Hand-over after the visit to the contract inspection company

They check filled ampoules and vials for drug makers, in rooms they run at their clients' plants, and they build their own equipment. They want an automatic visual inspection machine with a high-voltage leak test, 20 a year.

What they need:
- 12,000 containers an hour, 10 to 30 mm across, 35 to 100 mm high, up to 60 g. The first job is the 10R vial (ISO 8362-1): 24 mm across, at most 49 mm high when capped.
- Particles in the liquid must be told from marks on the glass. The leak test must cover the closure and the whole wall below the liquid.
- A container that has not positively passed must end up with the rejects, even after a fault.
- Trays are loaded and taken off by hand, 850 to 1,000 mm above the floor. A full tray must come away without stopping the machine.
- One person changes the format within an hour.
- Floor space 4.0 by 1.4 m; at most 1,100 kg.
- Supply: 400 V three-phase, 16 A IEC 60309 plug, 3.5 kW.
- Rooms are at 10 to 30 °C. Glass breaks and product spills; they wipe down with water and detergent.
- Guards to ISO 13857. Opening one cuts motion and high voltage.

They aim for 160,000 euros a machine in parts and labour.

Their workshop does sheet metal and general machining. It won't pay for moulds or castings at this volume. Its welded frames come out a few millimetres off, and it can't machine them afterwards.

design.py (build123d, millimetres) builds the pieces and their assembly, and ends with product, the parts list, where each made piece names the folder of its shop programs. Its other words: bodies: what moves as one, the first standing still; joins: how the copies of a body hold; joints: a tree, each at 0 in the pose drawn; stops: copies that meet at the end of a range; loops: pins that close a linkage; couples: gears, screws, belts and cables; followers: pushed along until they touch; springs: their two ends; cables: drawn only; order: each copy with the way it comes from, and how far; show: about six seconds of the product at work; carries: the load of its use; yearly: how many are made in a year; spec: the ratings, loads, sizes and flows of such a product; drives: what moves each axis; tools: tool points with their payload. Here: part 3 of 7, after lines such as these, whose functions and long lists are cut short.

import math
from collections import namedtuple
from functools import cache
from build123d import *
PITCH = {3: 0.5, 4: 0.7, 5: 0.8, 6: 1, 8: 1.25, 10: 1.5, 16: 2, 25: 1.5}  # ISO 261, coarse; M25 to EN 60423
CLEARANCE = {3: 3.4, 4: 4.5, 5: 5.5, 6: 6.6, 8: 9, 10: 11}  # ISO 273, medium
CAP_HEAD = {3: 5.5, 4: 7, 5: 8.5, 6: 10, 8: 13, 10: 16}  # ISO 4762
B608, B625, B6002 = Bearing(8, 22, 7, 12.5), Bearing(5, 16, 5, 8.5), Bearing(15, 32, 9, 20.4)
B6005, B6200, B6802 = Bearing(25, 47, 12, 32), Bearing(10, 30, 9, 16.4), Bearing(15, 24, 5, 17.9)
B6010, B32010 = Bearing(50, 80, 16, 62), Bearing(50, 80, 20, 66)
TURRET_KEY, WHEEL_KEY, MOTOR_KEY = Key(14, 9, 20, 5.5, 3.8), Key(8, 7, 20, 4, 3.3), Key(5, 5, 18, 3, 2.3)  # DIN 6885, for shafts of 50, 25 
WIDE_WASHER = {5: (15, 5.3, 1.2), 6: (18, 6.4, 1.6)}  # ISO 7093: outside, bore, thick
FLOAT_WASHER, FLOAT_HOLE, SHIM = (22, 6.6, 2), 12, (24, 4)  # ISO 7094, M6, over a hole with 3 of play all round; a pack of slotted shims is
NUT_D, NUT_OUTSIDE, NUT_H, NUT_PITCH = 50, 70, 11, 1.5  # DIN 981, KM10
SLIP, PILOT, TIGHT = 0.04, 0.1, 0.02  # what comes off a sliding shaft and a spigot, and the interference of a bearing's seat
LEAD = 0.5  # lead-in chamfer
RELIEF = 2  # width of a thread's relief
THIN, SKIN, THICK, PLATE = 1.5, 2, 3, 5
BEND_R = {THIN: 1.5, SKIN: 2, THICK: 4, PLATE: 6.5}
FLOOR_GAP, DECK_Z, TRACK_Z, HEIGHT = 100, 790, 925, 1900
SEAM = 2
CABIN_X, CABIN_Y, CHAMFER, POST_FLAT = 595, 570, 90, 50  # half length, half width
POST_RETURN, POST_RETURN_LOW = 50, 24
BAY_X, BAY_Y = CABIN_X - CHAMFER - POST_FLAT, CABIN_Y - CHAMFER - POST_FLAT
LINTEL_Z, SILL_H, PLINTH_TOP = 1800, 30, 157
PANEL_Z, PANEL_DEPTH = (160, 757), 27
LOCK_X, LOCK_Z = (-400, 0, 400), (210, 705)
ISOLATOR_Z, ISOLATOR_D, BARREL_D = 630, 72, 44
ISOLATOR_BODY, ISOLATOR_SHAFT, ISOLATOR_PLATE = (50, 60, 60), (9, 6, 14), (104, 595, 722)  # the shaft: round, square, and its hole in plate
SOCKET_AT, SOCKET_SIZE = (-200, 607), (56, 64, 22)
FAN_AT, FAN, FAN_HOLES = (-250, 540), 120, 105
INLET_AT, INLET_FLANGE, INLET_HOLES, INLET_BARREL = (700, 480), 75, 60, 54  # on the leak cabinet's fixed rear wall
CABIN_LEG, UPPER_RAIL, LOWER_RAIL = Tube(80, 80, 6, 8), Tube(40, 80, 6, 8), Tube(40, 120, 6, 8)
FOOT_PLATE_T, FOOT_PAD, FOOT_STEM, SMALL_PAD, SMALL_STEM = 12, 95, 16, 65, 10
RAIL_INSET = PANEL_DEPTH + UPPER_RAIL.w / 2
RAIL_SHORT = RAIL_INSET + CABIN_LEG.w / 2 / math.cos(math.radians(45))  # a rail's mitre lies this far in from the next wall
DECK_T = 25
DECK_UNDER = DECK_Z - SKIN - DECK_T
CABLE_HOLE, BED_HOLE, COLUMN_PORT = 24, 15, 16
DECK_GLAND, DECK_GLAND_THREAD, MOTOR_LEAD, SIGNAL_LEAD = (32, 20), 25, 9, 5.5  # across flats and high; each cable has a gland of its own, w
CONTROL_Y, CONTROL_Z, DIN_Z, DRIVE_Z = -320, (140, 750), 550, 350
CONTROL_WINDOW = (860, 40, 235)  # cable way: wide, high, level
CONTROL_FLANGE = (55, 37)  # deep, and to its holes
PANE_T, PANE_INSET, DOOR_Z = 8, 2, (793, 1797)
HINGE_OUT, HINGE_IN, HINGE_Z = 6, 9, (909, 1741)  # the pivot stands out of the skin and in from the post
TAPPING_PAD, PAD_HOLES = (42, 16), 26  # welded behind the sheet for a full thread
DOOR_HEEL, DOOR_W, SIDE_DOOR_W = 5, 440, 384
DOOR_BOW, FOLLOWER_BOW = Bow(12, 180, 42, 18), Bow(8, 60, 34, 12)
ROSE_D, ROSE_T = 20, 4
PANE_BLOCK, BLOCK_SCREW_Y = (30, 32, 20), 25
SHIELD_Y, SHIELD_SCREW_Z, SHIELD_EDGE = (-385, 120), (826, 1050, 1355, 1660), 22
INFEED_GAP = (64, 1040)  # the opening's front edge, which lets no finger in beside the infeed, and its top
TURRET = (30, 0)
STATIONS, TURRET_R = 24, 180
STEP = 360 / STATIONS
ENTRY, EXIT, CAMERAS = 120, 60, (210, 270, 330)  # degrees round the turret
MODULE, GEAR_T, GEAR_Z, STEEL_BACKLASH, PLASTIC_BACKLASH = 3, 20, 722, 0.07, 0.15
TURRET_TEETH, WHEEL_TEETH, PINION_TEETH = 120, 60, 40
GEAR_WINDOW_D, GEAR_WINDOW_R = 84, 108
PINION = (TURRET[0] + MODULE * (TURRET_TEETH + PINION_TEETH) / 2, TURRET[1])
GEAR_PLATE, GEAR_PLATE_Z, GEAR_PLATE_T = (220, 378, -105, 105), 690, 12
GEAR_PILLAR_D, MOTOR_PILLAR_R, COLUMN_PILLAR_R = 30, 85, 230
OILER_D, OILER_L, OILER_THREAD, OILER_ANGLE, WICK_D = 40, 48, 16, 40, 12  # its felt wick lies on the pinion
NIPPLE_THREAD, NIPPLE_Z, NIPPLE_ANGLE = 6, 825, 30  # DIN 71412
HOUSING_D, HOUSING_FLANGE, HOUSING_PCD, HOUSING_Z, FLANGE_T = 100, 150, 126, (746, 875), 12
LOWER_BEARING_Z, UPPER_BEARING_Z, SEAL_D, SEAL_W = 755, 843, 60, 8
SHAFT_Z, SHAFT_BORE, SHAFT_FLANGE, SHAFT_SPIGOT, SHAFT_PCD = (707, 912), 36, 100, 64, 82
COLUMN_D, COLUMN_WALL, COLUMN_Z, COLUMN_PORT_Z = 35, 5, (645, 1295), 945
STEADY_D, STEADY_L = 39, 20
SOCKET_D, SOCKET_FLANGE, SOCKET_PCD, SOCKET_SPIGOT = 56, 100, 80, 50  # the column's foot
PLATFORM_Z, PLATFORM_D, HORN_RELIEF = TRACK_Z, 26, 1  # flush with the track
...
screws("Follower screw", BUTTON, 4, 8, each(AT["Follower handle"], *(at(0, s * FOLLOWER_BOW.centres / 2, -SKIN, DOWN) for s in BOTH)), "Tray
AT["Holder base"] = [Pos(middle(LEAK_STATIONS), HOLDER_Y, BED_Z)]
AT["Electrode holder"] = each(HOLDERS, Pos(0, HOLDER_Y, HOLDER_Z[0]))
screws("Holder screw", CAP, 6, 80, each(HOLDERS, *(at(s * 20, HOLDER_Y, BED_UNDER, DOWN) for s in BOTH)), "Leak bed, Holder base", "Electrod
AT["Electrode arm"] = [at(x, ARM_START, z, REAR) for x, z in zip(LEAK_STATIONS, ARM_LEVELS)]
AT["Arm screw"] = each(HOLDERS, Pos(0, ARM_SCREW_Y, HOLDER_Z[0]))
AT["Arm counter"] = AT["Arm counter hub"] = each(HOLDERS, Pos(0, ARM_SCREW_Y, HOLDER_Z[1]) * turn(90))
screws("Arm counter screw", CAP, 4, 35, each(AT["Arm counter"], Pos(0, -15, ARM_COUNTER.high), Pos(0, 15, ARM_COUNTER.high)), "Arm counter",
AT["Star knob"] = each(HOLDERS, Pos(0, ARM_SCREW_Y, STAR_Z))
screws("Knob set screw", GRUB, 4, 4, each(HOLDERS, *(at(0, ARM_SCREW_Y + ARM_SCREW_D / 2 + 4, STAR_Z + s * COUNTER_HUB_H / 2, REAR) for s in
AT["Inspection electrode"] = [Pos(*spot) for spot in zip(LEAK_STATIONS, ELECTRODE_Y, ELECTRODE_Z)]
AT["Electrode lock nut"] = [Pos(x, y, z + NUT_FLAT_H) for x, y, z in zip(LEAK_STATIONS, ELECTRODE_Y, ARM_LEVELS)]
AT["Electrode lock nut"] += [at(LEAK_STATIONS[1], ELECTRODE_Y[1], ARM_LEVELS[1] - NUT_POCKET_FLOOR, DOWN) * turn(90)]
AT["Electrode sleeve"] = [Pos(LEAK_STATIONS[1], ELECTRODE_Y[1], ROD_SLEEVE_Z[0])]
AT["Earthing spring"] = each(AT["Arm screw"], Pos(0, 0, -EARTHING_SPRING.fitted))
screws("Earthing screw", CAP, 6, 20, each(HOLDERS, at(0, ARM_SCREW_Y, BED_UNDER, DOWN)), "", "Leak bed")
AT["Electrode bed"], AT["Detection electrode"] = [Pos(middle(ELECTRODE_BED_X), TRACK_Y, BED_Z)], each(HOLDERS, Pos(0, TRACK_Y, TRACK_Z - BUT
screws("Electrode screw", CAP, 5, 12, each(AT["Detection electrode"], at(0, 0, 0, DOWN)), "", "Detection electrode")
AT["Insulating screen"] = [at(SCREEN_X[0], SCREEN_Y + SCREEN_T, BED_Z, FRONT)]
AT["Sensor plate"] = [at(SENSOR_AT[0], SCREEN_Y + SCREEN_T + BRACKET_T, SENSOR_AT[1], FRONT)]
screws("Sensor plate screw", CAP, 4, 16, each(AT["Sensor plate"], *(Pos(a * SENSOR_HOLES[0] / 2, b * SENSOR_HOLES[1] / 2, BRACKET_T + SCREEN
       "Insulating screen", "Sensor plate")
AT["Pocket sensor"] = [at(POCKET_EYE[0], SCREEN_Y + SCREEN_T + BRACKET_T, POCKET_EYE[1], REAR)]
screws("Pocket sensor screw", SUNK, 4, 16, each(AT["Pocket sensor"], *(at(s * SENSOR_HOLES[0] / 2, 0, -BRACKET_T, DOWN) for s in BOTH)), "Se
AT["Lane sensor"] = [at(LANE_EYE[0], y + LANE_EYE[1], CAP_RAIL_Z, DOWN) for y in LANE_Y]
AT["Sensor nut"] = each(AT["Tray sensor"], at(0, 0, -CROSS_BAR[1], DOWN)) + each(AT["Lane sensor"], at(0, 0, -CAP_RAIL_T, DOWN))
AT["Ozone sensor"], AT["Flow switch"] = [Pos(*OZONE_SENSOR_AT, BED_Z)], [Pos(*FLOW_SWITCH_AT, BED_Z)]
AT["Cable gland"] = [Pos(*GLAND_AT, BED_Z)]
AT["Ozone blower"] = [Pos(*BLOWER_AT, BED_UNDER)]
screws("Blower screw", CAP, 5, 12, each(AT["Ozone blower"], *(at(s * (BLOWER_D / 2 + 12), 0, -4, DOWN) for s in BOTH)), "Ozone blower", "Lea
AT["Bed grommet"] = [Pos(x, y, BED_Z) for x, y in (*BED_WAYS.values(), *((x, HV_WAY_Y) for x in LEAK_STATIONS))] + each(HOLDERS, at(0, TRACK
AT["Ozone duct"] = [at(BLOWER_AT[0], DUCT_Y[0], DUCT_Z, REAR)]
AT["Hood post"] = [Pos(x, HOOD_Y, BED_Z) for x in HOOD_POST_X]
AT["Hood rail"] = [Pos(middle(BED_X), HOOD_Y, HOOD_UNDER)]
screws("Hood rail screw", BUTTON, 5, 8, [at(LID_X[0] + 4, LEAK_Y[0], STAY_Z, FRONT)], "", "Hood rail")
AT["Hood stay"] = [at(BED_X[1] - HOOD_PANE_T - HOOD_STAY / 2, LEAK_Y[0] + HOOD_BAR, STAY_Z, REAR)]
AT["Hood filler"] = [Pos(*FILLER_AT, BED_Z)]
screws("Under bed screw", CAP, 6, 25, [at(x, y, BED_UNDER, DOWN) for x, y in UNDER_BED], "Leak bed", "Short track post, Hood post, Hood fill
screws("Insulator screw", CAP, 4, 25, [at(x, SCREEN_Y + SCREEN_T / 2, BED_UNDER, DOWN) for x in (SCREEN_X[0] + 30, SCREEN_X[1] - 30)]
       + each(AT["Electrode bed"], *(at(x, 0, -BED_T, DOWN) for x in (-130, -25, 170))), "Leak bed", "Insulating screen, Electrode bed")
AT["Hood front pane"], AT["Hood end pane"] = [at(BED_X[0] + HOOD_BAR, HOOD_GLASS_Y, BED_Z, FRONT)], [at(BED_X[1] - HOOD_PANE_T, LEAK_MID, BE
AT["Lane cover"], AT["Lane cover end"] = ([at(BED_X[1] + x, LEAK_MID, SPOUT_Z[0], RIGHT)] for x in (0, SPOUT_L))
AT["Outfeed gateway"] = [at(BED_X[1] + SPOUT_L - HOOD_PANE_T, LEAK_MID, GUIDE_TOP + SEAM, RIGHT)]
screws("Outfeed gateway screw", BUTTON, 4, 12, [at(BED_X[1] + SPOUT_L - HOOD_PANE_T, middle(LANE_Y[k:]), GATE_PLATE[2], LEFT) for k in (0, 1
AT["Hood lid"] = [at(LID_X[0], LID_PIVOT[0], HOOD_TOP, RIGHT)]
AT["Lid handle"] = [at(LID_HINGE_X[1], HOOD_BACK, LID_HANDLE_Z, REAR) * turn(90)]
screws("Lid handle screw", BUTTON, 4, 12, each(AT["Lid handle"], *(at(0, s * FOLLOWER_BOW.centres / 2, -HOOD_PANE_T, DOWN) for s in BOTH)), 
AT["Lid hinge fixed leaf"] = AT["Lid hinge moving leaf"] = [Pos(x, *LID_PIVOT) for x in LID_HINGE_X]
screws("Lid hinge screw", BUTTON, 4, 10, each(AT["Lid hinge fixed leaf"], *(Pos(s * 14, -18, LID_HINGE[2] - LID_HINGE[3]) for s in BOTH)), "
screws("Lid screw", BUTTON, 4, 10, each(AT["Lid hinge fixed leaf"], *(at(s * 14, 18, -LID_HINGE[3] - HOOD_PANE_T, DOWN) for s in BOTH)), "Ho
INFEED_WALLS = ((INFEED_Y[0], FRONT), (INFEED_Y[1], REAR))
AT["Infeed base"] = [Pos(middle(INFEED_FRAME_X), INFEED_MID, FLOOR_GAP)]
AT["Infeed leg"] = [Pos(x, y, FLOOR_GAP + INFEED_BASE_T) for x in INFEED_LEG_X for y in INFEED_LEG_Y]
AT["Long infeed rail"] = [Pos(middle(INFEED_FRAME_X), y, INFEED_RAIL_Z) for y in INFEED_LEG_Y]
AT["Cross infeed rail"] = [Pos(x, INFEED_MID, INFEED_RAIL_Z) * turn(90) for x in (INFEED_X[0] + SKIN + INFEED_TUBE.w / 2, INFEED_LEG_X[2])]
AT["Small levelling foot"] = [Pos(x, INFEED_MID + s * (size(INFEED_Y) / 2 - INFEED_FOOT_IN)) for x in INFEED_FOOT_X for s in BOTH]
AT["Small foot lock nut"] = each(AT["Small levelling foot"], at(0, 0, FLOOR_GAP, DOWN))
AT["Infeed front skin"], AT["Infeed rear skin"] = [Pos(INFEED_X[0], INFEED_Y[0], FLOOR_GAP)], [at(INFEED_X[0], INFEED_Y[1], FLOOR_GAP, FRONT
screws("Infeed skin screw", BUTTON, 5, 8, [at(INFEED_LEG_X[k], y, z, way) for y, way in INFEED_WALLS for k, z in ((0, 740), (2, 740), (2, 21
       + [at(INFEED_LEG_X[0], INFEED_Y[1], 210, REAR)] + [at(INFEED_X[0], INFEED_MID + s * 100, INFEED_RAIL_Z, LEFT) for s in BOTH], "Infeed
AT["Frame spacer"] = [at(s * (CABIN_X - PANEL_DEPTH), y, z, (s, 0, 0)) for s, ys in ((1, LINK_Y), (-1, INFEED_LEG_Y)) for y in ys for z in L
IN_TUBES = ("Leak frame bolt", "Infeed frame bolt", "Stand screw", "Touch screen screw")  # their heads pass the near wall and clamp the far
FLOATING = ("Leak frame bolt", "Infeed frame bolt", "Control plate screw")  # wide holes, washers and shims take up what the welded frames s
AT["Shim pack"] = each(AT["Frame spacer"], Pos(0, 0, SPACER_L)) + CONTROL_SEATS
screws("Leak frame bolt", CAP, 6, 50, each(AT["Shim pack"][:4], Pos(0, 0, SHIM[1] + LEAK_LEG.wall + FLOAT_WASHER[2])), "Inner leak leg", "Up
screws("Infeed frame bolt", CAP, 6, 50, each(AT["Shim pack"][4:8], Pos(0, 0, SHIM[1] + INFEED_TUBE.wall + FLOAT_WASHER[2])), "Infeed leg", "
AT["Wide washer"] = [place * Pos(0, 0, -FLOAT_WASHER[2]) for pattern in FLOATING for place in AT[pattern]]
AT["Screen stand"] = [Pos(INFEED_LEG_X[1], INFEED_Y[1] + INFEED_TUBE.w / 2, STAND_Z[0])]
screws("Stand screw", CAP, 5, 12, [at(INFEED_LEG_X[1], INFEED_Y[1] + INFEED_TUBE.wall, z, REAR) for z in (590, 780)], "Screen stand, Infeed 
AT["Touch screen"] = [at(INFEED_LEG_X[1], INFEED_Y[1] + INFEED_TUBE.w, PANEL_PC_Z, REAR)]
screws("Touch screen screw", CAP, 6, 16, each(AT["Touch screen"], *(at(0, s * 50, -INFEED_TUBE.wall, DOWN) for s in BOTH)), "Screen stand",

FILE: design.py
# A stop button at each place of work: screen, hood and trays on the operator's side, and one on the service side
STOP_AT, RESET_AT, STOP_THREAD, STOP_DEEP, LEAK_STOPS, SERVICE_STOP = (150, -135), (90, -135), 22, 28, [(680, 715), (1320, 715)], (672, 715)
AT["Emergency stop button"] = each(AT["Touch screen"], Pos(*STOP_AT, PANEL_PC[2])) + [at(x, LEAK_Y[1], z, REAR) for x, z in LEAK_STOPS]
AT["Emergency stop button"] += [at(SERVICE_STOP[0], LEAK_Y[0], SERVICE_STOP[1], FRONT)]
AT["Stop button nut"] = [at(x, LEAK_Y[1] - SKIN, z, FRONT) for x, z in LEAK_STOPS] + [at(SERVICE_STOP[0], LEAK_Y[0] + SKIN, SERVICE_STOP[1], REAR)]
AT["Reset button"] = each(AT["Touch screen"], Pos(*RESET_AT, PANEL_PC[2]))

# Earth studs: on the three sheets that carry mains fittings, and on each frame
AT["Earth stud"] = [at(40, PANEL_DEPTH - CABIN_Y, ISOLATOR_Z, REAR), at(INLET_AT[0], LEAK_Y[1] - SKIN, INLET_AT[1] - 80, FRONT), at(CABIN_X - SKIN, SOCKET_AT[0] + 70, SOCKET_AT[1], LEFT),
                    Pos(CABIN_X - RAIL_INSET, -170, LOWER_RAIL_Z + LOWER_RAIL.h / 2), Pos(1020, 160, SHELF_Z), Pos(-760, INFEED_MID + 40, FLOOR_GAP + INFEED_BASE_T)]

# Conveyor
SIDE_Y = [INFEED_MID + s * (CONVEYOR_W + SIDE_T) / 2 for s in BOTH]
SLIDER_X, END_COVER_X, LOADING_X = (ROLLER_X[0] + 25, ROLLER_X[1] - 25), (INFEED_X[0], SHELF_X[2]), (SHELF_X[2] + TAKE_UP + 0.5, ROLLER_X[0] - 13)
LOADING_SCREW_X = (-1160, -1080)
AT["Conveyor tie bar"] = [Pos(x, INFEED_MID, INFEED_TOP) for x in TIE_BAR_X]
screws("Tie bar screw", SUNK, 5, 25, [at(x, INFEED_MID + s * 150, INFEED_TOP + CROSS_BAR[1]) for x in TIE_BAR_X[:3] for s in BOTH], "Conveyor tie bar", "Long infeed rail")
AT["Conveyor side"] = [at(INFEED_X[0], y + SIDE_T / 2, INFEED_TOP, FRONT) for y in SIDE_Y]
screws("Conveyor side screw", BUTTON, 5, 25, [at(x + 14, y, INFEED_TOP + CROSS_BAR[1] / 2, way) for y, way in INFEED_WALLS for x in TIE_BAR_X], "Conveyor side", "Conveyor tie bar")
AT["Slider bed"], AT["Conveyor end cover"] = [Pos(middle(SLIDER_X), INFEED_MID, TRACK_Z - BELT_T)], [Pos(middle(END_COVER_X), INFEED_MID, SIDE_TOP)]
AT["Loading plate"] = [Pos(middle(LOADING_X), INFEED_MID, TRACK_Z)]
screws("Slider bed screw", BUTTON, 4, 20, [at(x, y, 908, way) for y, way in INFEED_WALLS for x in (-1640, -1300, *LOADING_SCREW_X, -860, -580, -340)],
       "Conveyor side, Slider bed, Conveyor end cover", "")
AT["Slider bed nut"] = under_heads("Slider bed screw", SIDE_T + SKIN)
ROLLER_BLOCKS = [at(x, y, ROLLER_Z, way) * turn(180 * (way == FRONT)) for x in ROLLER_X for y, way in INFEED_WALLS]
AT["Roller bearing block"], AT["Head bearing block"] = ROLLER_BLOCKS[:2], ROLLER_BLOCKS[2:]
AT["Jack lug"] = each(AT["Roller bearing block"], Pos(-ROLLER_BLOCK[1] / 2 - JACK_LUG_GAP - JACK_LUG[0] / 2, 0))
screws("Jack lug screw", CAP, 5, 25, each(AT["Jack lug"], *(Pos(0, s * 13, JACK_LUG[2]) for s in BOTH)), "Jack lug", "Conveyor side")
screws("Jack screw", CAP, 6, 35, each(AT["Roller bearing block"], at(-ROLLER_BLOCK[1] / 2 - 35, 0, JACK_OUT, LEFT)), "", "Jack lug")
bearing("Roller bearing", ROLLER_BLOCKS)
screws("Bearing block screw", CAP, 6, 20, each(ROLLER_BLOCKS[:3], *(Pos(x, 0, ROLLER_BLOCK[2]) for x in ROLLER_BLOCK_HOLES)), "", "Conveyor side")
AT["Tail shaft"], AT["Head shaft"] = ([at(x, INFEED_Y[0] - B6002.width - 1, ROLLER_Z, REAR)] for x in ROLLER_X)
AT["Belt roller"] = [at(x, INFEED_MID - ROLLER_L / 2, ROLLER_Z, REAR) for x in ROLLER_X]
AT["Roller cone"] = [at(x, INFEED_MID + s * ROLLER_L / 2, ROLLER_Z, (0, s, 0)) for x in ROLLER_X for s in BOTH]
screws("Roller set screw", GRUB, 6, 10, each(AT["Roller cone"], at(0, B6002.bore / 2 + 10, ROLLER_CONE_L / 2, REAR)), "", "Roller cone")
AT["Belt gearmotor"] = AT["Belt gearmotor hub"] = each(ROLLER_BLOCKS[3:], Pos(0, 0, ROLLER_BLOCK[2]))
screws("Belt motor screw", CAP, 6, 30, each(AT["Belt gearmotor"], *(Pos(x, 0, BRACKET_T) for x in ROLLER_BLOCK_HOLES)), "Belt gearmotor", "")
WORM_BOX_W = 70
screws("Belt hub set screw", GRUB, 5, 6, each(AT["Belt gearmotor"], at(B6002.bore / 2 + 6, 0, WORM_BOX_W + 6, RIGHT)), "", "Belt gearmotor hub")
AT["Infeed belt"] = [at(middle(ROLLER_X), INFEED_MID - BELT_W / 2, ROLLER_Z, REAR)]
AT["Front funnel guide"], AT["Rear funnel guide"] = ([Pos(SHELF_X[2], y, SIDE_TOP)] for y in INFEED_Y)
screws("Funnel screw", CAP, 5, 35, [at(x, y, GUIDE_TOP) for x in (-1000, -800, -620, -370, -215) for y in SIDE_Y], "Front funnel guide, Rear funnel guide, Entry guide", "Conveyor side")
# The agitator is the throat's rear wall. It turns against the belt once a second and runs off centre, so that each arch of vials loses its footing
AT["Agitator"], AT["Agitator plate"] = [Pos(*AGITATOR_AT, AGITATOR_Z)], [Pos(*AGITATOR_AT, GUIDE_TOP)]
AT["Agitator gearmotor"] = AT["Agitator gearmotor shaft"] = [at(*AGITATOR_AT, GUIDE_TOP + BRACKET_T, DOWN)]
screws("Agitator motor screw", SUNK, 4, 16, bolt_circle(AGITATOR_AT, AGITATOR_MOTOR.pcd, 4, GUIDE_TOP, DOWN, 45), "Agitator plate", "Agitator gearmotor", BRACKET_T)
screws("Agitator plate screw", CAP, 5, 45, [at(AGITATOR_X + s * AGITATOR_SCREWS / 2, SIDE_Y[1], GUIDE_TOP + BRACKET_T) for s in BOTH], "Agitator plate, Rear funnel guide, Entry guide", "Conveyor side")
AT["Agitator washer"] = [at(*AGITATOR_AT, AGITATOR_Z, DOWN)]
screws("Agitator screw", BUTTON, 6, 12, each(AT["Agitator washer"], Pos(0, 0, WIDE_WASHER[6][2])), "Agitator washer", "Agitator gearmotor shaft", WIDE_WASHER[6][2])
AT["Infeed tunnel"] = [Pos(middle(TUNNEL_X), INFEED_MID, TUNNEL_TOP)]
screws("Tunnel screw", BUTTON, 4, 12, [at(AGITATOR_X + s * 35, y, SIDE_TOP - TUNNEL_LAP / 2, way) * Pos(0, 0, SKIN) for y, way in INFEED_WALLS for s in BOTH], "Infeed tunnel", "Conveyor side")
AT["Infeed gateway"] = [at(TUNNEL_X[1] - SKIN - PLATE, WHEEL_Y, GUIDE_TOP + SEAM, RIGHT)]
screws("Infeed gateway screw", BUTTON, 4, 8, [at(TUNNEL_X[1], WHEEL_Y + s * (GATE_PLATE[0] / 2 - 10), GATE_PLATE[2], RIGHT) for s in BOTH], "Infeed tunnel", "Infeed gateway")
AT["Skin grommet"] = [at(STAND_WAY[0], INFEED_Y[1], STAND_WAY[1], REAR), at(TUNNEL_X[1], AGITATOR_AT[1], TUNNEL_TOP - 28, RIGHT)]
SHELF_Y = (SHELF_FRONT, INFEED_Y[1] - SEAM)
AT["Loading shelf"] = [Pos(SHELF_X[1], middle(SHELF_Y), SIDE_TOP)]
screws("Shelf screw", SUNK, 4, 35, [at(x, INFEED_MID + s * 145, SIDE_TOP + SHELF_T) for x in (SHELF_X[1] + 20, SHELF_X[2] - 20) for s in BOTH], "Loading shelf, Conveyor end cover", "")
AT["Shelf nut"] = under_heads("Shelf screw", SHELF_T + SKIN)
AT["Stop rail spacer"] = [Pos(STOP_RAIL_X, middle(SHELF_Y) + k * 270, SIDE_TOP + SHELF_T) for k in (-1, 0, 1)]
AT["Tray stop rail"] = [Pos(STOP_RAIL_X, middle(SHELF_Y), SIDE_TOP + SHELF_T + STOP_RAIL_LIFT)]
screws("Stop rail screw", BUTTON, 5, 35, each(AT["Stop rail spacer"], Pos(0, 0, STOP_RAIL_LIFT + STOP_RAIL[1])), "Tray stop rail, Stop rail spacer", "Loading shelf")

# A size of screw that many patterns use is one piece; its copies are counted on from pattern to pattern
COMMON_SIZES = {("Button", BUTTON): [(4, 8), (4, 10), (4, 12), (5, 8), (5, 10), (5, 12), (5, 16)], ("Countersunk", SUNK): [(4, 12), (4, 16), (5, 16)],
                ("Cap", CAP): [(4, 12), (4, 20), (5, 10), (5, 12), (5, 16), (5, 25), (5, 30), (6, 20), (6, 25), (6, 35), (6, 40), (8, 30)]}
COMMON_SCREWS = {f"{word} screw M{d}x{length}": [pattern for pattern, screw in SCREWS.items() if screw[:3] == (kind, d, length)] for (word, kind), sizes in COMMON_SIZES.items() for d, length in sizes}
COUNTED_AS = {}
for common, patterns in COMMON_SCREWS.items():
    AT[common] = []
    for pattern in patterns:
        COUNTED_AS[pattern] = (common, len(AT[common]))
        AT[common] += AT[pattern]


# ---------------------------------------------------------------- sketches and features that many pieces use


def plan(name, z=None):
    """The machine's plan (x, y) as a sketch plane of that piece, at its origin's level or at z."""
    return Plane(AT[name][0].inverse() * Pos(0, 0, AT[name][0].position.Z if z is None else z))


def front_view(name):
    """The machine's front view (x, z) as a sketch plane of that piece."""
    return Plane(AT[name][0].inverse() * at(0, AT[name][0].position.Y, 0, FRONT))


def end_view(name):
    """The machine's end view (y, z) as a sketch plane of that piece."""
    return Plane(AT[name][0].inverse() * at(AT[name][0].position.X, 0, 0, RIGHT))


def span(x0, x1, y0, y1, r=0, mode=Mode.ADD):
    with Locations(((x0 + x1) / 2, (y0 + y1) / 2)):
        if r:
            RectangleRounded(abs(x1 - x0), abs(y1 - y0), r, mode=mode)
        else:
            Rectangle(abs(x1 - x0), abs(y1 - y0), mode=mode)


def round_holes(points, d):
    with Locations(*points):
        Circle(d / 2, mode=CUT)

def block(x0, x1, y0, y1, z0, z1, mode=Mode.ADD):
    with Locations(((x0 + x1) / 2, (y0 + y1) / 2, (z0 + z1) / 2)):
        Box(abs(x1 - x0), abs(y1 - y0), abs(z1 - z0), mode=mode)


def boss(d, z0, z1, place=Location(), mode=Mode.ADD):
    with Locations(place * Pos(0, 0, (z0 + z1) / 2)):
        Cylinder(d / 2, abs(z1 - z0), mode=mode)


def bore(d, z0, z1, place=Location()):
    boss(d, z0, z1, place, CUT)


def taper(d0, d1, z0, z1, place=Location(), mode=CUT):
    """A cone from diameter d0 at z0 up to d1 at z1."""
    with Locations(place * Pos(0, 0, z0)):
        Cone(d0 / 2, d1 / 2, z1 - z0, align=BASE, mode=mode)


def seat(d, z0, z1, place=Location()):
    """A bore for a bearing, bush or spigot, with a lead-in at z1."""
    bore(d, z0, z1, place)
    taper(d, d + 2 * LEAD, z1 - LEAD, z1, place)


def drilled(d, z0, z1, place=Location()):
    """A blind hole that ends in the drill's point under z0."""
    bore(d, z0, z1, place)
    taper(0, d, z0 - 0.3 * d, z0, place)


def tapped(d, depth, place=Location(), above=0):
    """A blind thread down from that place, with the tap drill two pitches deeper."""
    bore(d, -depth, above, place)
    drilled(round(d - PITCH[d] + 0.01, 1), -depth - 2 * PITCH[d], -depth + 1, place)


def keyseat(place, key, length):
    with BuildSketch(Plane(place)) as slot:
        SlotOverall(length + 0.2, key.w, rotation=90)
    extrude(slot.sketch, key.h, mode=CUT)


def keyway(d, key, z0, z1):
    block(0, d / 2 + key.way, -key.w / 2, key.w / 2, z0, z1, CUT)


def spanner_holes(place):
    for s in BOTH:
        drilled(SPANNER_HOLE, -2, 0, place * Pos(s * SPANNER_CENTRES / 2, 0))

def screw_places(name, pattern, box):
    """Where the screws of a pattern meet that piece, in its own coordinates; all its copies get the same holes."""
    limits, found = list(zip(box.min, box.max)), {}
    for copy in AT[name]:
        for place in (copy.inverse() * p for p in AT[pattern]):
            head, way = tuple(place.position), tuple(place.z_axis.direction)
            if any(all(lo < h - w * depth < hi for (lo, hi), h, w in zip(limits, head, way)) for depth in (0.5, 1.5, *range(3, SCREWS[pattern].length))):
                found.setdefault(tuple(round(v + 0.013, 1) for v in head + way), place)
    return list(found.values())


def thread_depth(screw):
    return math.ceil(screw.length + 1.5 * PITCH[screw.d])


@cache
def hole_shape(pattern, kind):
    """A pattern's hole, down from the face under the screw's head: clear, tapped through or tapped blind."""
    screw = SCREWS[pattern]
    core, bottom = round(screw.d - PITCH[screw.d] + 0.01, 1), -thread_depth(screw) - 2 * PITCH[screw.d]
    with BuildPart() as hole:
        if kind == "clear":
            boss(FLOAT_HOLE if pattern in FLOATING else CLEARANCE[screw.d] + 3.5 * (screw.kind in (LOCK, CAPTIVE)), -screw.length, 1)
            if pattern in IN_TUBES:
                boss(FLOAT_WASHER[0] + 1 if pattern in FLOATING else CAP_HEAD[screw.d] + 2, 0, 60)
            if screw.kind == SUNK:
                taper(screw.d, 2.24 * screw.d, -0.62 * screw.d, 0, mode=Mode.ADD)
        elif screw.kind == GRUB:
            boss(screw.d, -screw.length - 2, 12)
        elif kind == "through":
            boss(screw.d, bottom - 0.3 * screw.d - 1, 0)
        else:
            boss(screw.d, -thread_depth(screw), 0)
            boss(core, bottom, 0)
            taper(0, core, bottom - 0.3 * core, bottom, mode=Mode.ADD)
    return hole.part


def screw_holes(piece, name):
    """Cuts the clearance holes, countersinks and threads of every screw pattern that names the piece."""
    blank, holes = piece.part, []
    box = blank.bounding_box()
    for pattern, screw in SCREWS.items():
        if name in screw.through + screw.into:
            floor = Pos(0, 0, -thread_depth(screw) - 2 * PITCH[screw.d] - 0.3 * screw.d - 1)
            for place in screw_places(name, pattern, box):
                holes.append(place * hole_shape(pattern, "clear" if name in screw.through else "blind" if blank.is_inside((place * floor).position) else "through"))
    if holes:
        add(holes, mode=CUT)


def rounded_path(points, offset=0.0, closed=False):
    """Lines and arcs through corners (x, y) or (x, y, radius), offset to the left."""
    spots, count, stops = [Vector(*p[:2]) for p in points], len(points), []
    for k, corner in enumerate(spots):
        before = (corner - spots[k - 1] if k or closed else spots[1] - corner).normalized()
        after = (spots[(k + 1) % count] - corner).normalized() if closed or k < count - 1 else before
        left, left_after = Vector(-before.Y, before.X), Vector(-after.Y, after.X)
        if len(points[k]) < 3:
            stops.append([corner + left * offset])
            continue
        angle = math.atan2(before.cross(after).Z, before.dot(after))
        radius, lead = math.copysign(points[k][2], angle), points[k][2] * math.tan(abs(angle) / 2)
        centre = corner - before * lead + left * radius
        stops.append([centre - way * (radius - offset) for way in (left, (left + left_after).normalized(), left_after)])
    edges = []
    for k, stop in enumerate(stops):
        if len(stop) == 3:
            edges.append(Edge.make_three_point_arc(*stop))
        if (closed or k < count - 1) and (stops[(k + 1) % count][0] - stop[-1]).length > 1e-6:
            edges.append(Edge.make_line(stop[-1], stops[(k + 1) % count][0]))
    return edges


def upward(face):
    return face if face.normal_at().Z > 0 else -face


def outline(*points):
    return upward(Face(Wire(rounded_path(points, closed=True))))


def band(points, left, right):
    """The strip between two offsets of a path."""
    a, b = rounded_path(points, left), rounded_path(points, -right)
    return upward(Face(Wire([*a, Edge.make_line(a[-1] @ 1, b[-1] @ 1), *b[::-1], Edge.make_line(b[0] @ 0, a[0] @ 0)])))


def folded(points, t, radius=None):
    """The section of folded sheet that lies left of a path of its outer corners, all turning left."""
    return band([points[0], *((*p, (radius or BEND_R[t]) + t) for p in points[1:-1]), points[-1]], t, 0)


def profile(*steps):
    """Half the section of a turned piece, from corners (diameter, z) or (diameter, z, chamfer)."""
    spots, points = [Vector(s[0] / 2, 0, s[1]) for s in steps], []
    for k, corner in enumerate(spots):
        if len(steps[k]) == 3:
            points += [corner + (other - corner).normalized() * steps[k][2] for other in (spots[k - 1], spots[(k + 1) % len(spots)])]
        else:
            points.append(corner)
    return Face(Wire.make_polygon(points))


def flange(angle, reach, length, depth, t):
    """Folds a flange down from a sheet whose top is z = 0; its outer face looks toward angle, at reach from the middle."""
    section = folded([(reach, -depth), (reach, 0), (reach - BEND_R[t] - t - 1, 0)], t)
    extrude(turn(angle) * (Plane.XZ * section), length / 2, both=True)


def pan(length, width, depth, t, sides=(0, 90, 180, 270)):
    """A sheet with its top at z = 0 and flanges folded down; corners between flanges stay open."""
    edge = BEND_R[t] + t
    block(-length / 2 + edge, length / 2 - edge, -width / 2 + edge, width / 2 - edge, -t, 0)
    for angle in sides:
        across, along = (length, width) if angle % 180 == 0 else (width, length)
        flange(angle, across / 2, along - 2 * edge, depth, t)


def gear_outline(teeth, phase, backlash):
    """A 20 degree involute spur gear with a tooth's middle at phase."""
    pitch_r = MODULE * teeth / 2
    base_r, root_r, tip_r = pitch_r * math.cos(math.radians(20)), pitch_r - 1.25 * MODULE, pitch_r + MODULE

    def half(r):
        unrolled = [math.tan(a) - a for a in (math.acos(min(base_r / r, 1)), math.radians(20))]
        return math.degrees((math.pi * MODULE / 2 - backlash) / (2 * pitch_r) + unrolled[1] - unrolled[0])

    edges, step = [], 360 / teeth
    for angle in (phase + k * step for k in range(teeth)):
        rising, falling = ([polar(r, angle + s * half(r)) for r in (root_r, pitch_r, tip_r)] for s in BOTH)
        edges += [Edge.make_three_point_arc(*rising), Edge.make_line(rising[2], falling[2]), Edge.make_three_point_arc(*falling[::-1]),
                  Edge.make_line(falling[0], polar(root_r, angle + step - half(root_r)))]
    return upward(Face(Wire(edges)))


def mesh_phase(teeth, toward):
    """Where a tooth stands on a gear that meets the turret gear at that angle: a gap faces the turret's tooth."""
    return (toward + 180 + 180 / teeth) % (360 / teeth)


# ---------------------------------------------------------------- families of pieces


def tube_length(name, tube, length, lying=False, mitred=False):
    """Box section, standing on z = 0, or lying along x about its middle."""
    with BuildPart() as piece:
        with BuildSketch(Plane.YZ if lying else Plane.XY):
            RectangleRounded(tube.w, tube.h, tube.r)
            RectangleRounded(tube.w - 2 * tube.wall, tube.h - 2 * tube.wall, tube.r - tube.wall, mode=CUT)
        extrude(amount=length / 2 + tube.w * mitred if lying else length, both=lying)
        if mitred:
            for s in BOTH:
                split(bisect_by=Plane((s * length / 2, 0, 0), z_dir=(-s, -1, 0)))
        screw_holes(piece, name)
    return piece.part


def plain_bar(name, length, width, height):
    with BuildPart() as piece:
        Box(length, width, height, align=BASE)
        screw_holes(piece, name)
    return piece.part


def round_bar(name, d, length):
    with BuildPart() as piece:
        boss(d, 0, length)
        screw_holes(piece, name)
    return piece.part


def dowel(d, length):
    with BuildPart() as piece:
        revolve(profile((0, 0), (d, 0, LEAD), (d, length, LEAD), (0, length)), Axis.Z)
    return piece.part


def grooved_pin(d, length):
    """ISO 8741: three ridges on the upper half grip a drilled hole."""
    with BuildPart() as piece:
        revolve(profile((0, 0), (d, 0, LEAD), (d, length / 2), (d + 0.06, length / 2 + 1), (d + 0.06, length, LEAD), (0, length)), Axis.Z)
    return piece.part


def sleeve(name, outside, inside, length, edge=LEAD):
    with BuildPart() as piece:
        revolve(profile(*((d, z, edge)[:3 if edge else 2] for d, z in ((inside, 0), (outside, 0), (outside, length), (inside, length)))), Axis.Z)
        screw_holes(piece, name)
    return piece.part


def coil_room(coil):
    return sleeve("Spring", coil.d, coil.d - 2 * coil.wire, coil.fitted, 0)


def foot_plate(tube):
    with BuildPart() as piece:
        with BuildSketch():
            RectangleRounded(tube.w, tube.h, tube.r)
            Circle(FOOT_STEM / 2, mode=CUT)
        extrude(amount=FOOT_PLATE_T)
    return piece.part


def flat_piece(name, view, face, t):
    """A plate cut to an outline that is given in one of the machine's views."""
    with BuildPart() as piece:
        with BuildSketch(view(name)):
            add(face)
        extrude(amount=t)
        screw_holes(piece, name)
    return piece.part


def folded_length(name, points, t, length):
    """Sheet folded to a section in (y, z), lying along x about its middle."""
    with BuildPart() as piece:
        extrude(Plane.YZ * folded(points, t), length / 2, both=True)
        screw_holes(piece, name)
    return piece.part


def angle_bracket(name, length, foot, high, t):
    return folded_length(name, [(0, high), (0, 0), (foot, 0)], t, length)


def plain_panel(name, length, width, depth):
    with BuildPart() as piece:
        pan(length, width, depth, SKIN)
        screw_holes(piece, name)
    return piece.part


def bow_handle(name, bow):
    half = bow.centres / 2
    with BuildPart() as piece:
        with BuildLine(Plane.YZ):
            FilletPolyline((-half, 0), (-half, bow.high), (half, bow.high), (half, 0), radius=bow.radius)
        with BuildSketch():
            with Locations((0, -half)):
                Circle(bow.bar / 2)
        sweep()
        screw_holes(piece, name)
    return piece.part


def rolled_shell(radius, high):
    """Sheet rolled to a cylinder, its welded seam toward the rear."""
    with BuildPart() as piece:
        boss(2 * radius, 0, high)
        bore(2 * (radius - SKIN), 0, high)
    return piece.part


# ---------------------------------------------------------------- cabin


def make_cabin_leg():
    return tube_length("Cabin leg", CABIN_LEG, DECK_UNDER - FLOOR_GAP - FOOT_PLATE_T)


def make_cabin_foot_plate():
    return foot_plate(CABIN_LEG)


def make_upper_front_rail():
    return tube_length("Upper front rail", UPPER_RAIL, 2 * (CABIN_X - RAIL_SHORT), lying=True, mitred=True)


def make_upper_side_rail():
    return tube_length("Upper side rail", UPPER_RAIL, 2 * (CABIN_Y - RAIL_SHORT), lying=True, mitred=True)


def make_lower_front_rail():
    return tube_length("Lower front rail", LOWER_RAIL, 2 * (CABIN_X - RAIL_SHORT), lying=True, mitred=True)


def make_lower_side_rail():
    return tube_length("Lower side rail", LOWER_RAIL, 2 * (CABIN_Y - RAIL_SHORT), lying=True, mitred=True)


def four_corners(*points):
    """An outline that is symmetric both ways, from the corners of its first quarter."""
    half = [*points, *((-p[0], *p[1:]) for p in points[::-1])]
    return outline(*half, *((-p[0], -p[1], *p[2:]) for p in half))


def make_cabin_floor():
    with BuildPart() as piece:
        with BuildSketch():
            add(four_corners((CABIN_X - RAIL_INSET, BAY_Y - 36), (BAY_X - 36, CABIN_Y - RAIL_INSET)))
            with Locations((0, CONTROL_Y - 80)), GridLocations(30, 0, 24, 1):
                SlotOverall(100, 6, rotation=90, mode=CUT)  # cooling air for the drives
        extrude(amount=THICK)
    return piece.part


def deck_sketch(inset, play):
    """The deck's plan, clear of the posts, with the openings for housings, cables and the screw's motor."""
    x, y = BAY_X - SEAM, BAY_Y - SEAM
    with BuildSketch() as sketch:
        add(four_corners((CABIN_X - inset, y), (CABIN_X - POST_RETURN - 6, y, 10), (x, CABIN_Y - POST_RETURN - 6, 10), (x, CABIN_Y - inset)))
        round_holes([TURRET], HOUSING_D + play)
        round_holes([INFEED_WHEEL, EXIT_WHEEL], WHEEL_HOUSING_D + play)
        with Locations((BEVEL_X, SCREW_Y)):
            RectangleRounded(SPIN_MOTOR.square + 3, SPIN_MOTOR.square + 3, 8, mode=CUT)
        round_holes(each(AT["Motor gland"] + AT["Signal gland"], Pos(0, 0, -DECK_Z)), DECK_GLAND_THREAD + play / 2)
        round_holes([tuple(pin.position)[:2] for pin in AT["Dock pin"][:4]], DOCK_PIN[0] + PILOT + play)
    return sketch.sketch


def make_deck():
    with BuildPart() as piece:
        extrude(deck_sketch(3 * SKIN, 0), DECK_T)
        for centre, d in ((TURRET, HOUSING_D), (INFEED_WHEEL, WHEEL_HOUSING_D), (EXIT_WHEEL, WHEEL_HOUSING_D)):
            seat(d, 0, DECK_T, Pos(*centre))
        screw_holes(piece, "Deck")
    return piece.part


def make_deck_skin():
    with BuildPart() as piece:
        extrude(deck_sketch(BEND_R[SKIN] + SKIN, 2), -SKIN)
        for angle in (0, 180):
            flange(angle, CABIN_X, 2 * (BAY_Y - SEAM), SILL_H, SKIN)
            flange(angle + 90, CABIN_Y, 2 * (BAY_X - SEAM), SILL_H, SKIN)
        screw_holes(piece, "Deck skin")
    return piece.part


def dock(name, top, pins):
    with BuildPart() as piece:
        add(plain_bar(name, *DOCK, top - DECK_Z))
        for k in pins:
            drilled(DOCK_PIN[0], -DOCK_PIN[1], 0, AT[name][0].inverse() * AT["Dock pin"][k] * at(0, 0, 0, DOWN))
    return piece.part


def make_infeed_dock():
    return dock("Infeed dock", INFEED_TOP + CROSS_BAR[1], (0, 1, 4, 5))


def make_leak_dock():
    return dock("Leak dock", BED_UNDER, (2, 3, 6, 7))


def make_corner_post():
    def section(deep):
        edge = (0, CHAMFER * math.sin(math.radians(45)))
        flat = polar(POST_FLAT, 135, edge)
        half = [edge, flat, polar(deep, 225, flat)]
        return folded([*((x, -y) for x, y in half[::-1]), *half], THICK)

    with BuildPart() as piece:
        extrude(section(POST_RETURN_LOW), DECK_Z - FLOOR_GAP)
        extrude(Pos(0, 0, DECK_Z - FLOOR_GAP) * section(POST_RETURN), HEIGHT - SKIN - DECK_Z)
        screw_holes(piece, "Corner post")
    return piece.part


def lintel(name, length):
    high = HEIGHT - SKIN - LINTEL_Z
    return folded_length(name, [(POST_RETURN, high), (0, high), (0, 0), (POST_RETURN, 0)], THICK, length)


def make_front_lintel():
    return lintel("Front lintel", 2 * BAY_X)


def make_side_lintel():
    return lintel("Side lintel", 2 * BAY_Y)


def make_roof():
    return flat_piece("Roof", plan, four_corners((CABIN_X - SKIN, CABIN_Y - CHAMFER - 1, 5), (CABIN_X - CHAMFER - 1, CABIN_Y - SKIN, 5)), SKIN)


def make_front_panel():
    with BuildPart() as piece:
        pan(2 * (BAY_X - SEAM), size(PANEL_Z), PANEL_DEPTH, SKIN)
        bore(ISOLATOR_SHAFT[2], -SKIN, 0, Pos(0, ISOLATOR_Z - middle(PANEL_Z)))
        screw_holes(piece, "Front panel")
    return piece.part


def make_isolator_plate():
    wide, low, top = ISOLATOR_PLATE
    with BuildSketch() as sketch:
        span(-wide / 2, wide / 2, low, top, 5)
        round_holes([(0, ISOLATOR_Z), (0, LOCK_Z[1])], ISOLATOR_SHAFT[2])
    return flat_piece("Isolator plate", front_view, sketch.face(), THICK)


def make_rear_panel():
    with BuildPart() as piece:
        pan(2 * (BAY_X - SEAM), size(PANEL_Z), PANEL_DEPTH, SKIN)
        with BuildSketch():
            with Locations((-FAN_AT[0], FAN_AT[1] - middle(PANEL_Z))), GridLocations(0, 10, 1, 9):
                SlotOverall(88, 6)
        extrude(amount=-SKIN, mode=CUT)
        screw_holes(piece, "Rear panel")
    return piece.part


def make_plinth():
    half = (PLINTH_TOP - FLOOR_GAP) / 2
    return folded_length("Plinth", [(half, -PANEL_DEPTH), (half, 0), (-half, 0), (-half, -PANEL_DEPTH)], SKIN, 2 * BAY_X - SEAM)


def make_right_panel():
    with BuildPart() as piece:
        pan(size(RIGHT_PANEL_Y), size(SIDE_PANEL_Z), PANEL_DEPTH, SKIN)
        bore(BARREL_D + 1, -SKIN, 0, Pos(SOCKET_AT[0] - middle(RIGHT_PANEL_Y), SOCKET_AT[1] - middle(SIDE_PANEL_Z)))
        screw_holes(piece, "Right panel")
    return piece.part


def make_left_panel():
    return plain_panel("Left panel", size(LEFT_PANEL_Y), size(SIDE_PANEL_Z), PANEL_DEPTH)


def door_pane(name, wide):
    with BuildPart() as piece:
        with BuildSketch(Plane.XZ):
            span(-DOOR_HEEL, DOOR_HEEL + wide, 0, size(DOOR_Z), 3)
        extrude(amount=PANE_T / 2, both=True)
        screw_holes(piece, name)
    return piece.part


def make_door_pane():
    return door_pane("Door pane", DOOR_W)


def make_side_door_pane():
    return door_pane("Side door pane", SIDE_DOOR_W)


def make_door_handle():
    return bow_handle("Door handle", DOOR_BOW)


def make_handle_rose():
    with BuildPart() as piece:
        revolve(profile((CLEARANCE[6], 0), (ROSE_D, 0), (ROSE_D, ROSE_T, 2), (CLEARANCE[6], ROSE_T)), Axis.Z)
    return piece.part


def make_right_pane():
    front, rear, hood = HINGE_IN - BAY_Y + DOOR_HEEL + SIDE_DOOR_W + 2 * SEAM, BAY_Y - SEAM, HOOD_TOP + SEAM
    face = outline((front, DOOR_Z[0]), (LEAK_Y[0] - 7, DOOR_Z[0]), (LEAK_Y[0] - 7, hood, 3), (rear, hood), (rear, DOOR_Z[1]), (front, DOOR_Z[1]))
    return flat_piece("Right pane", end_view, face, PANE_T)


def make_left_pane():
    half = BAY_Y - SEAM
    face = outline((-half, DOOR_Z[0]), (INFEED_GAP[0], DOOR_Z[0]), (*INFEED_GAP, 10), (half, INFEED_GAP[1]), (half, DOOR_Z[1]), (-half, DOOR_Z[1]))
    return flat_piece("Left pane", end_view, face, PANE_T)


def make_light_shield():
    (front, rear), low = SHIELD_Y, INFEED_GAP[1]
    face = outline((front, DOOR_Z[0]), (INFEED_GAP[0], DOOR_Z[0]), (INFEED_GAP[0], low, 10), (rear, low), (rear, DOOR_Z[1]), (front, DOOR_Z[1]))
    return flat_piece("Light shield", end_view, face, THICK)


def make_pane_block():
    wide, deep, high = PANE_BLOCK
    with BuildPart() as piece:
        block(-wide / 2, wide / 2, 0, deep, 0, high)
        tapped(5, 12, at(0, 0, high / 2, FRONT))
        bore(CLEARANCE[5], 0, high, Pos(0, BLOCK_SCREW_Y))
    return piece.part


def make_tapping_pad():
    with BuildPart() as piece:
        with BuildSketch():
            with Locations((PAD_HOLES / 2, 0)):
                RectangleRounded(*TAPPING_PAD, 2)
            round_holes([(0, 0), (PAD_HOLES, 0)], SCREWS["Hinge screw"].d)
        extrude(amount=PLATE)
    return piece.part


def make_sensor_bar():
    return plain_bar("Sensor bar", HOOD_STAY, size(SENSOR_BAR_Y), HOOD_BAR)


def make_control_plate():
    with BuildPart() as piece:
        pan(CONTROL_W, size(CONTROL_Z), CONTROL_FLANGE[0], PLATE, sides=(0, 180))
        with BuildSketch(front_view("Control plate")):
            for level in (CONTROL_WINDOW[2], DIN_Z + 115):
                span(-CONTROL_WINDOW[0] / 2, CONTROL_WINDOW[0] / 2, level - CONTROL_WINDOW[1], level, 10)
        extrude(amount=-PLATE, mode=CUT)
        screw_holes(piece, "Control plate")
    return piece.part


# ---------------------------------------------------------------- turret drive


def make_turret_housing():
    """Sealed at both ends and filled with grease."""
    low, top, lower, upper = (z - DECK_Z for z in (*HOUSING_Z, LOWER_BEARING_Z + B32010.width, UPPER_BEARING_Z))
    cup = B32010.outside - TIGHT
    with BuildPart() as piece:
        revolve(profile((cup, low, 1), (HOUSING_D - PILOT, low, 1), (HOUSING_D - PILOT, 0), (HOUSING_FLANGE, 0, LEAD), (HOUSING_FLANGE, FLANGE_T, 1), (HOUSING_D, FLANGE_T),
                        (HOUSING_D, top, 3), (cup, top, 1), (cup, upper), (RACE_CLEAR, upper), (RACE_CLEAR, lower), (cup, lower)), Axis.Z)
        bore(NIPPLE_THREAD, 0, HOUSING_D, turn(NIPPLE_ANGLE) * at(0, 0, NIPPLE_Z - DECK_Z, RIGHT))
        screw_holes(piece, "Turret housing")
    return piece.part


def make_turret_shaft():
    """Only the upper cone is pressed on; the lower one slides."""
    gear, shoulder, face, top = (z - SHAFT_Z[0] for z in (GEAR_Z, UPPER_BEARING_Z + B32010.width, DISC_Z, SHAFT_Z[1]))
    core = NUT_D - 2.4
    with BuildPart() as piece:
        revolve(profile((SHAFT_BORE, 0), (NUT_D, 0, 1.2), (NUT_D, gear - 2), (core, gear - 2), (core, gear + 2), (B32010.bore, gear + 2), (B32010.bore, shoulder - B32010.width - 2),
                        (B32010.bore + TIGHT, shoulder - B32010.width), (B32010.bore + TIGHT, shoulder), (SEAL_D, shoulder, 1),
                        (SEAL_D, face - FLANGE_T), (SHAFT_FLANGE, face - FLANGE_T, LEAD), (SHAFT_FLANGE, face, LEAD), (SHAFT_SPIGOT - PILOT, face), (SHAFT_SPIGOT - PILOT, top, 1),
                        (STEADY_D, top, LEAD), (STEADY_D, top - STEADY_L), (SHAFT_BORE, top - STEADY_L)), Axis.Z)
        keyseat(at(B32010.bore / 2 - TURRET_KEY.sunk, 0, gear + GEAR_T / 2, RIGHT), TURRET_KEY, TURRET_KEY.length + TURRET_KEY.w)
        screw_holes(piece, "Turret shaft")
    return piece.part


def make_gear_spacer():
    """The lower seal runs on it."""
    return sleeve("Gear spacer", SEAL_D, B32010.bore + SLIP, LOWER_BEARING_Z - GEAR_TOP)


def make_bearing_spacer():
    """Matched to its pair of bearings for 0.02 of preload, so that the lock nut can clamp the gear hard."""
    return sleeve("Bearing spacer", SEAL_D, B32010.bore + 0.3, UPPER_BEARING_Z - LOWER_BEARING_Z - B32010.width)


def make_turret_gear():
    with BuildPart() as piece:
        with BuildSketch():
            add(gear_outline(TURRET_TEETH, 0, STEEL_BACKLASH))
            with PolarLocations(GEAR_WINDOW_R, 6, 30):
                Circle(GEAR_WINDOW_D / 2, mode=CUT)
        extrude(amount=GEAR_T)
        bore(B32010.bore + SLIP, 0, GEAR_T)  # it must pass the shaft's thread
        keyway(B32010.bore, TURRET_KEY, 0, GEAR_T)
    return piece.part


def make_pinion():
    with BuildPart() as piece:
        extrude(gear_outline(PINION_TEETH, mesh_phase(PINION_TEETH, 0), STEEL_BACKLASH), GEAR_T)
        seat(TURRET_MOTOR.shaft, 0, GEAR_T)
        keyway(TURRET_MOTOR.shaft, WHEEL_KEY, 0, GEAR_T)
    return piece.part


def make_wheel_gear():
    with BuildPart() as piece:
        extrude(gear_outline(WHEEL_TEETH, mesh_phase(WHEEL_TEETH, EXIT), PLASTIC_BACKLASH), GEAR_T)
        seat(CLUTCH_SEAT, 0, GEAR_T)
        screw_holes(piece, "Wheel gear")
    return piece.part


def make_gear_plate():
    with BuildPart() as piece:
        with BuildSketch(plan("Gear plate")):
            span(*GEAR_PLATE, 20)
            round_holes([PINION], TURRET_MOTOR.pilot + 1)  # the play sets the backlash
            round_holes([OILER_AT], OILER_THREAD)
        extrude(amount=GEAR_PLATE_T)
        screw_holes(piece, "Gear plate")
    return piece.part


def make_column_plate():
    with BuildPart() as piece:
        with BuildSketch(plan("Column plate")):
            add(outline(*COLUMN_PILLARS))
            offset(amount=25)
            round_holes([TURRET], SOCKET_SPIGOT + 1)  # the play lets the column find the turret's axis
        extrude(amount=GEAR_PLATE_T)
        screw_holes(piece, "Column plate")
    return piece.part


def make_gear_pillar():
    return sleeve("Gear pillar", GEAR_PILLAR_D, CLEARANCE[10], DECK_UNDER - GEAR_PLATE_Z - GEAR_PLATE_T, 0)


def make_column_foot():
    floor = COLUMN_Z[0] - GEAR_PLATE_Z
    way = COLUMN_D - 2 * COLUMN_WALL
    with BuildPart() as piece:
        revolve(profile((way, floor - 6), (SOCKET_D, floor - 6, 1), (SOCKET_D, -FLANGE_T), (SOCKET_FLANGE, -FLANGE_T, LEAD), (SOCKET_FLANGE, 0, LEAD), (SOCKET_SPIGOT, 0),
                        (SOCKET_SPIGOT, GEAR_PLATE_T, 1), (COLUMN_D + SLIP, GEAR_PLATE_T, 1), (COLUMN_D + SLIP, floor), (way, floor)), Axis.Z)
        screw_holes(piece, "Column foot")
    return piece.part


def make_column():
    with BuildPart() as piece:
        boss(COLUMN_D, 0, size(COLUMN_Z))
        bore(COLUMN_D - 2 * COLUMN_WALL, 0, size(COLUMN_Z))
        bore(COLUMN_PORT, 0, COLUMN_D, at(0, 0, COLUMN_PORT_Z - COLUMN_Z[0], FRONT))  # for the lights' leads
        bore(HEAD_PIN_D, 0, COLUMN_D, at(0, 0, HEAD_PIN_Z - COLUMN_Z[0], RIGHT))
    return piece.part


# ---------------------------------------------------------------- star wheels


def make_wheel_housing():
    low, top, clear, race = DECK_UNDER - DECK_Z, WHEEL_HOUSING_TOP - DECK_Z, B6005.outside - 6, B6005.outside - TIGHT
    with BuildPart() as piece:
        revolve(profile((race, low, LEAD), (WHEEL_HOUSING_D - PILOT, low, 1), (WHEEL_HOUSING_D - PILOT, 0), (WHEEL_FLANGE, 0, LEAD), (WHEEL_FLANGE, FLANGE_T, 1), (WHEEL_HOUSING_D, FLANGE_T),
                        (WHEEL_HOUSING_D, top, 2), (race, top, LEAD), (race, top - B6005.width), (clear, top - B6005.width), (clear, low + B6005.width + 0.3),
                        (race, low + B6005.width + 0.3)), Axis.Z)
        screw_holes(piece, "Wheel housing")
    return piece.part


def make_wheel_spacer():
    """The end screw clamps both inner rings through it, and not through the balls."""
    return sleeve("Wheel spacer", *WHEEL_SPACER, WHEEL_HOUSING_TOP - DECK_UNDER - 2 * B6005.width, 0)


def wheel_seat(thick):
    """The top of a wheel's shaft as corners of its profile: flange and spigot."""
    return (HUB_NECK, -HUB_T), (HUB_D, -HUB_T, LEAD), (HUB_D, 0, LEAD), (HUB_SPIGOT - PILOT, 0), (HUB_SPIGOT - PILOT, thick - 1, 1), (0, thick - 1)


def wheel_seat_holes(thick):
    tapped(KNOB_THREAD, 18, Pos(0, 0, thick - 1))
    bore(DRIVE_PIN_D, -HUB_T, 0, Pos(DRIVE_PIN_R, 0))


def make_wheel_shaft():
    end, shoulder = CLUTCH_Z + 1 - WHEEL_Z, WHEEL_HOUSING_TOP - WHEEL_Z
    with BuildPart() as piece:
        revolve(profile((0, end), (B6005.bore, end, 1), (B6005.bore, shoulder), (HUB_NECK, shoulder), *wheel_seat(WHEEL_T)), Axis.Z)
        wheel_seat_holes(WHEEL_T)
        keyseat(at(B6005.bore / 2 - WHEEL_KEY.sunk, 0, GEAR_Z + GEAR_T / 2 - WHEEL_Z, RIGHT), WHEEL_KEY, WHEEL_KEY.length)
        screw_holes(piece, "Wheel shaft")
    return piece.part


SORTER_HUB_END, SORTER_KEY_END = BED_Z + 7 - SORTER_Z, BED_UNDER + SORTER_MOTOR.shaft_l - SORTER_Z


def make_sorter_hub():
    """The gearmotor's key runs into a slot through the hub's wall."""
    with BuildPart() as piece:
        revolve(profile((0, SORTER_HUB_END), (HUB_NECK, SORTER_HUB_END, 1), *wheel_seat(SORTER_T)), Axis.Z)
        wheel_seat_holes(SORTER_T)
        drilled(SORTER_MOTOR.shaft, -27, 0, at(0, 0, SORTER_HUB_END, DOWN))
        with BuildSketch(Plane.YZ.offset(SORTER_MOTOR.shaft / 2 - 1)), Locations((0, SORTER_HUB_END)):
            SlotCenterToCenter(2 * (SORTER_KEY_END - SORTER_HUB_END), MOTOR_KEY.w, rotation=90)
        extrude(amount=HUB_NECK, mode=CUT)
        screw_holes(piece, "Sorter hub")
    return piece.part


def make_star_wheel():
    with BuildPart() as piece:
        with BuildSketch() as sketch:
            Circle(WHEEL_R)
            with PolarLocations(WHEEL_R, POCKETS):
                Circle(POCKET_D / 2, mode=CUT)
            fillet([v for v in sketch.vertices() if abs(math.hypot(v.X, v.Y) - WHEEL_R) < 0.01], 3)
            round_holes([(DRIVE_PIN_R, 0)], DRIVE_PIN_D + 0.2)
        extrude(amount=WHEEL_T)
        seat(HUB_SPIGOT, 0, WHEEL_T)
    return piece.part


def make_sorting_wheel():
    """Parallel flanks drive a vial past the open lanes without pushing it outward."""
    with BuildPart() as piece:
        with BuildSketch() as sketch:
            Circle(SORTER_RIM)
            with PolarLocations(WHEEL_R - POCKET_D / 2 + SORTER_POCKET, POCKETS):
                SlotOverall(2 * SORTER_POCKET, SORTER_POCKET, mode=CUT)
            fillet([v for v in sketch.vertices() if abs(math.hypot(v.X, v.Y) - SORTER_RIM) < 0.01], 2.5)
            round_holes([(DRIVE_PIN_R, 0)], DRIVE_PIN_D + 0.2)
        extrude(amount=SORTER_T)
        seat(HUB_SPIGOT, 0, SORTER_T)
    return piece.part


def make_wheel_cone():
    with BuildPart() as piece:
        revolve(profile((CLEARANCE[KNOB_THREAD], 0), (HUB_D, 0, LEAD), (HUB_D, 8), (HUB_NECK, CONE_H), (CLEARANCE[KNOB_THREAD], CONE_H)), Axis.Z)
    return piece.part

# ---------------------------------------------------------------- turret


def make_lower_disc():
    floor = DISC_T - 2 * B608.width
    with BuildPart() as piece:
        boss(2 * DISC_R, 0, DISC_T)
        seat(SHAFT_SPIGOT, 0, DISC_T)
        with PolarLocations(TURRET_R, STATIONS):
            seat(B608.outside, floor, DISC_T)
            bore(SPINDLE_WAY, 0, floor)
        with PolarLocations(PILLAR_R, len(AT["Pillar bush"]), STEP / 2):
            seat(PILLAR_BUSH_D, 0, DISC_T)
        screw_holes(piece, "Lower disc")
    return piece.part


def make_bearing_cover_ring():
    with BuildPart() as piece:
        boss(2 * DISC_R, 0, RING_T)
        bore(2 * RING_R, 0, RING_T)
        with PolarLocations(TURRET_R, STATIONS):
            bore(WELL_D, WELL_FLOOR, RING_T)
            block(0, DISC_R - TURRET_R, -WELL_DRAIN / 2, WELL_DRAIN / 2, WELL_FLOOR, RING_T, CUT)
            boss(DAM_D, 0, DAM_TOP)
            bore(SPINDLE_WAY, 0, RING_T)
        screw_holes(piece, "Bearing cover ring")
    return piece.part


def make_spindle():
    low, high, journal = WHORL_Z[0] - SPINDLE_Z, WHORL_Z[1] - SPINDLE_Z, 2 * B608.width - 0.5
    top, core = PLATFORM_Z - SPINDLE_Z - 0.5, SPINDLE_THREAD - 1.6
    with BuildPart() as piece:
        revolve(profile((0, low), (WHORL_D, low, 1), (WHORL_D, high, 1), (NECK_D, high), (NECK_D, 0), (B608.bore, 0), (B608.bore, journal, LEAD), (core, journal), (core, journal + RELIEF),
                        (SPINDLE_THREAD, journal + RELIEF), (SPINDLE_THREAD, top, 0.7), (0, top)), Axis.Z)
        spanner_holes(at(0, 0, low, DOWN))
    return piece.part
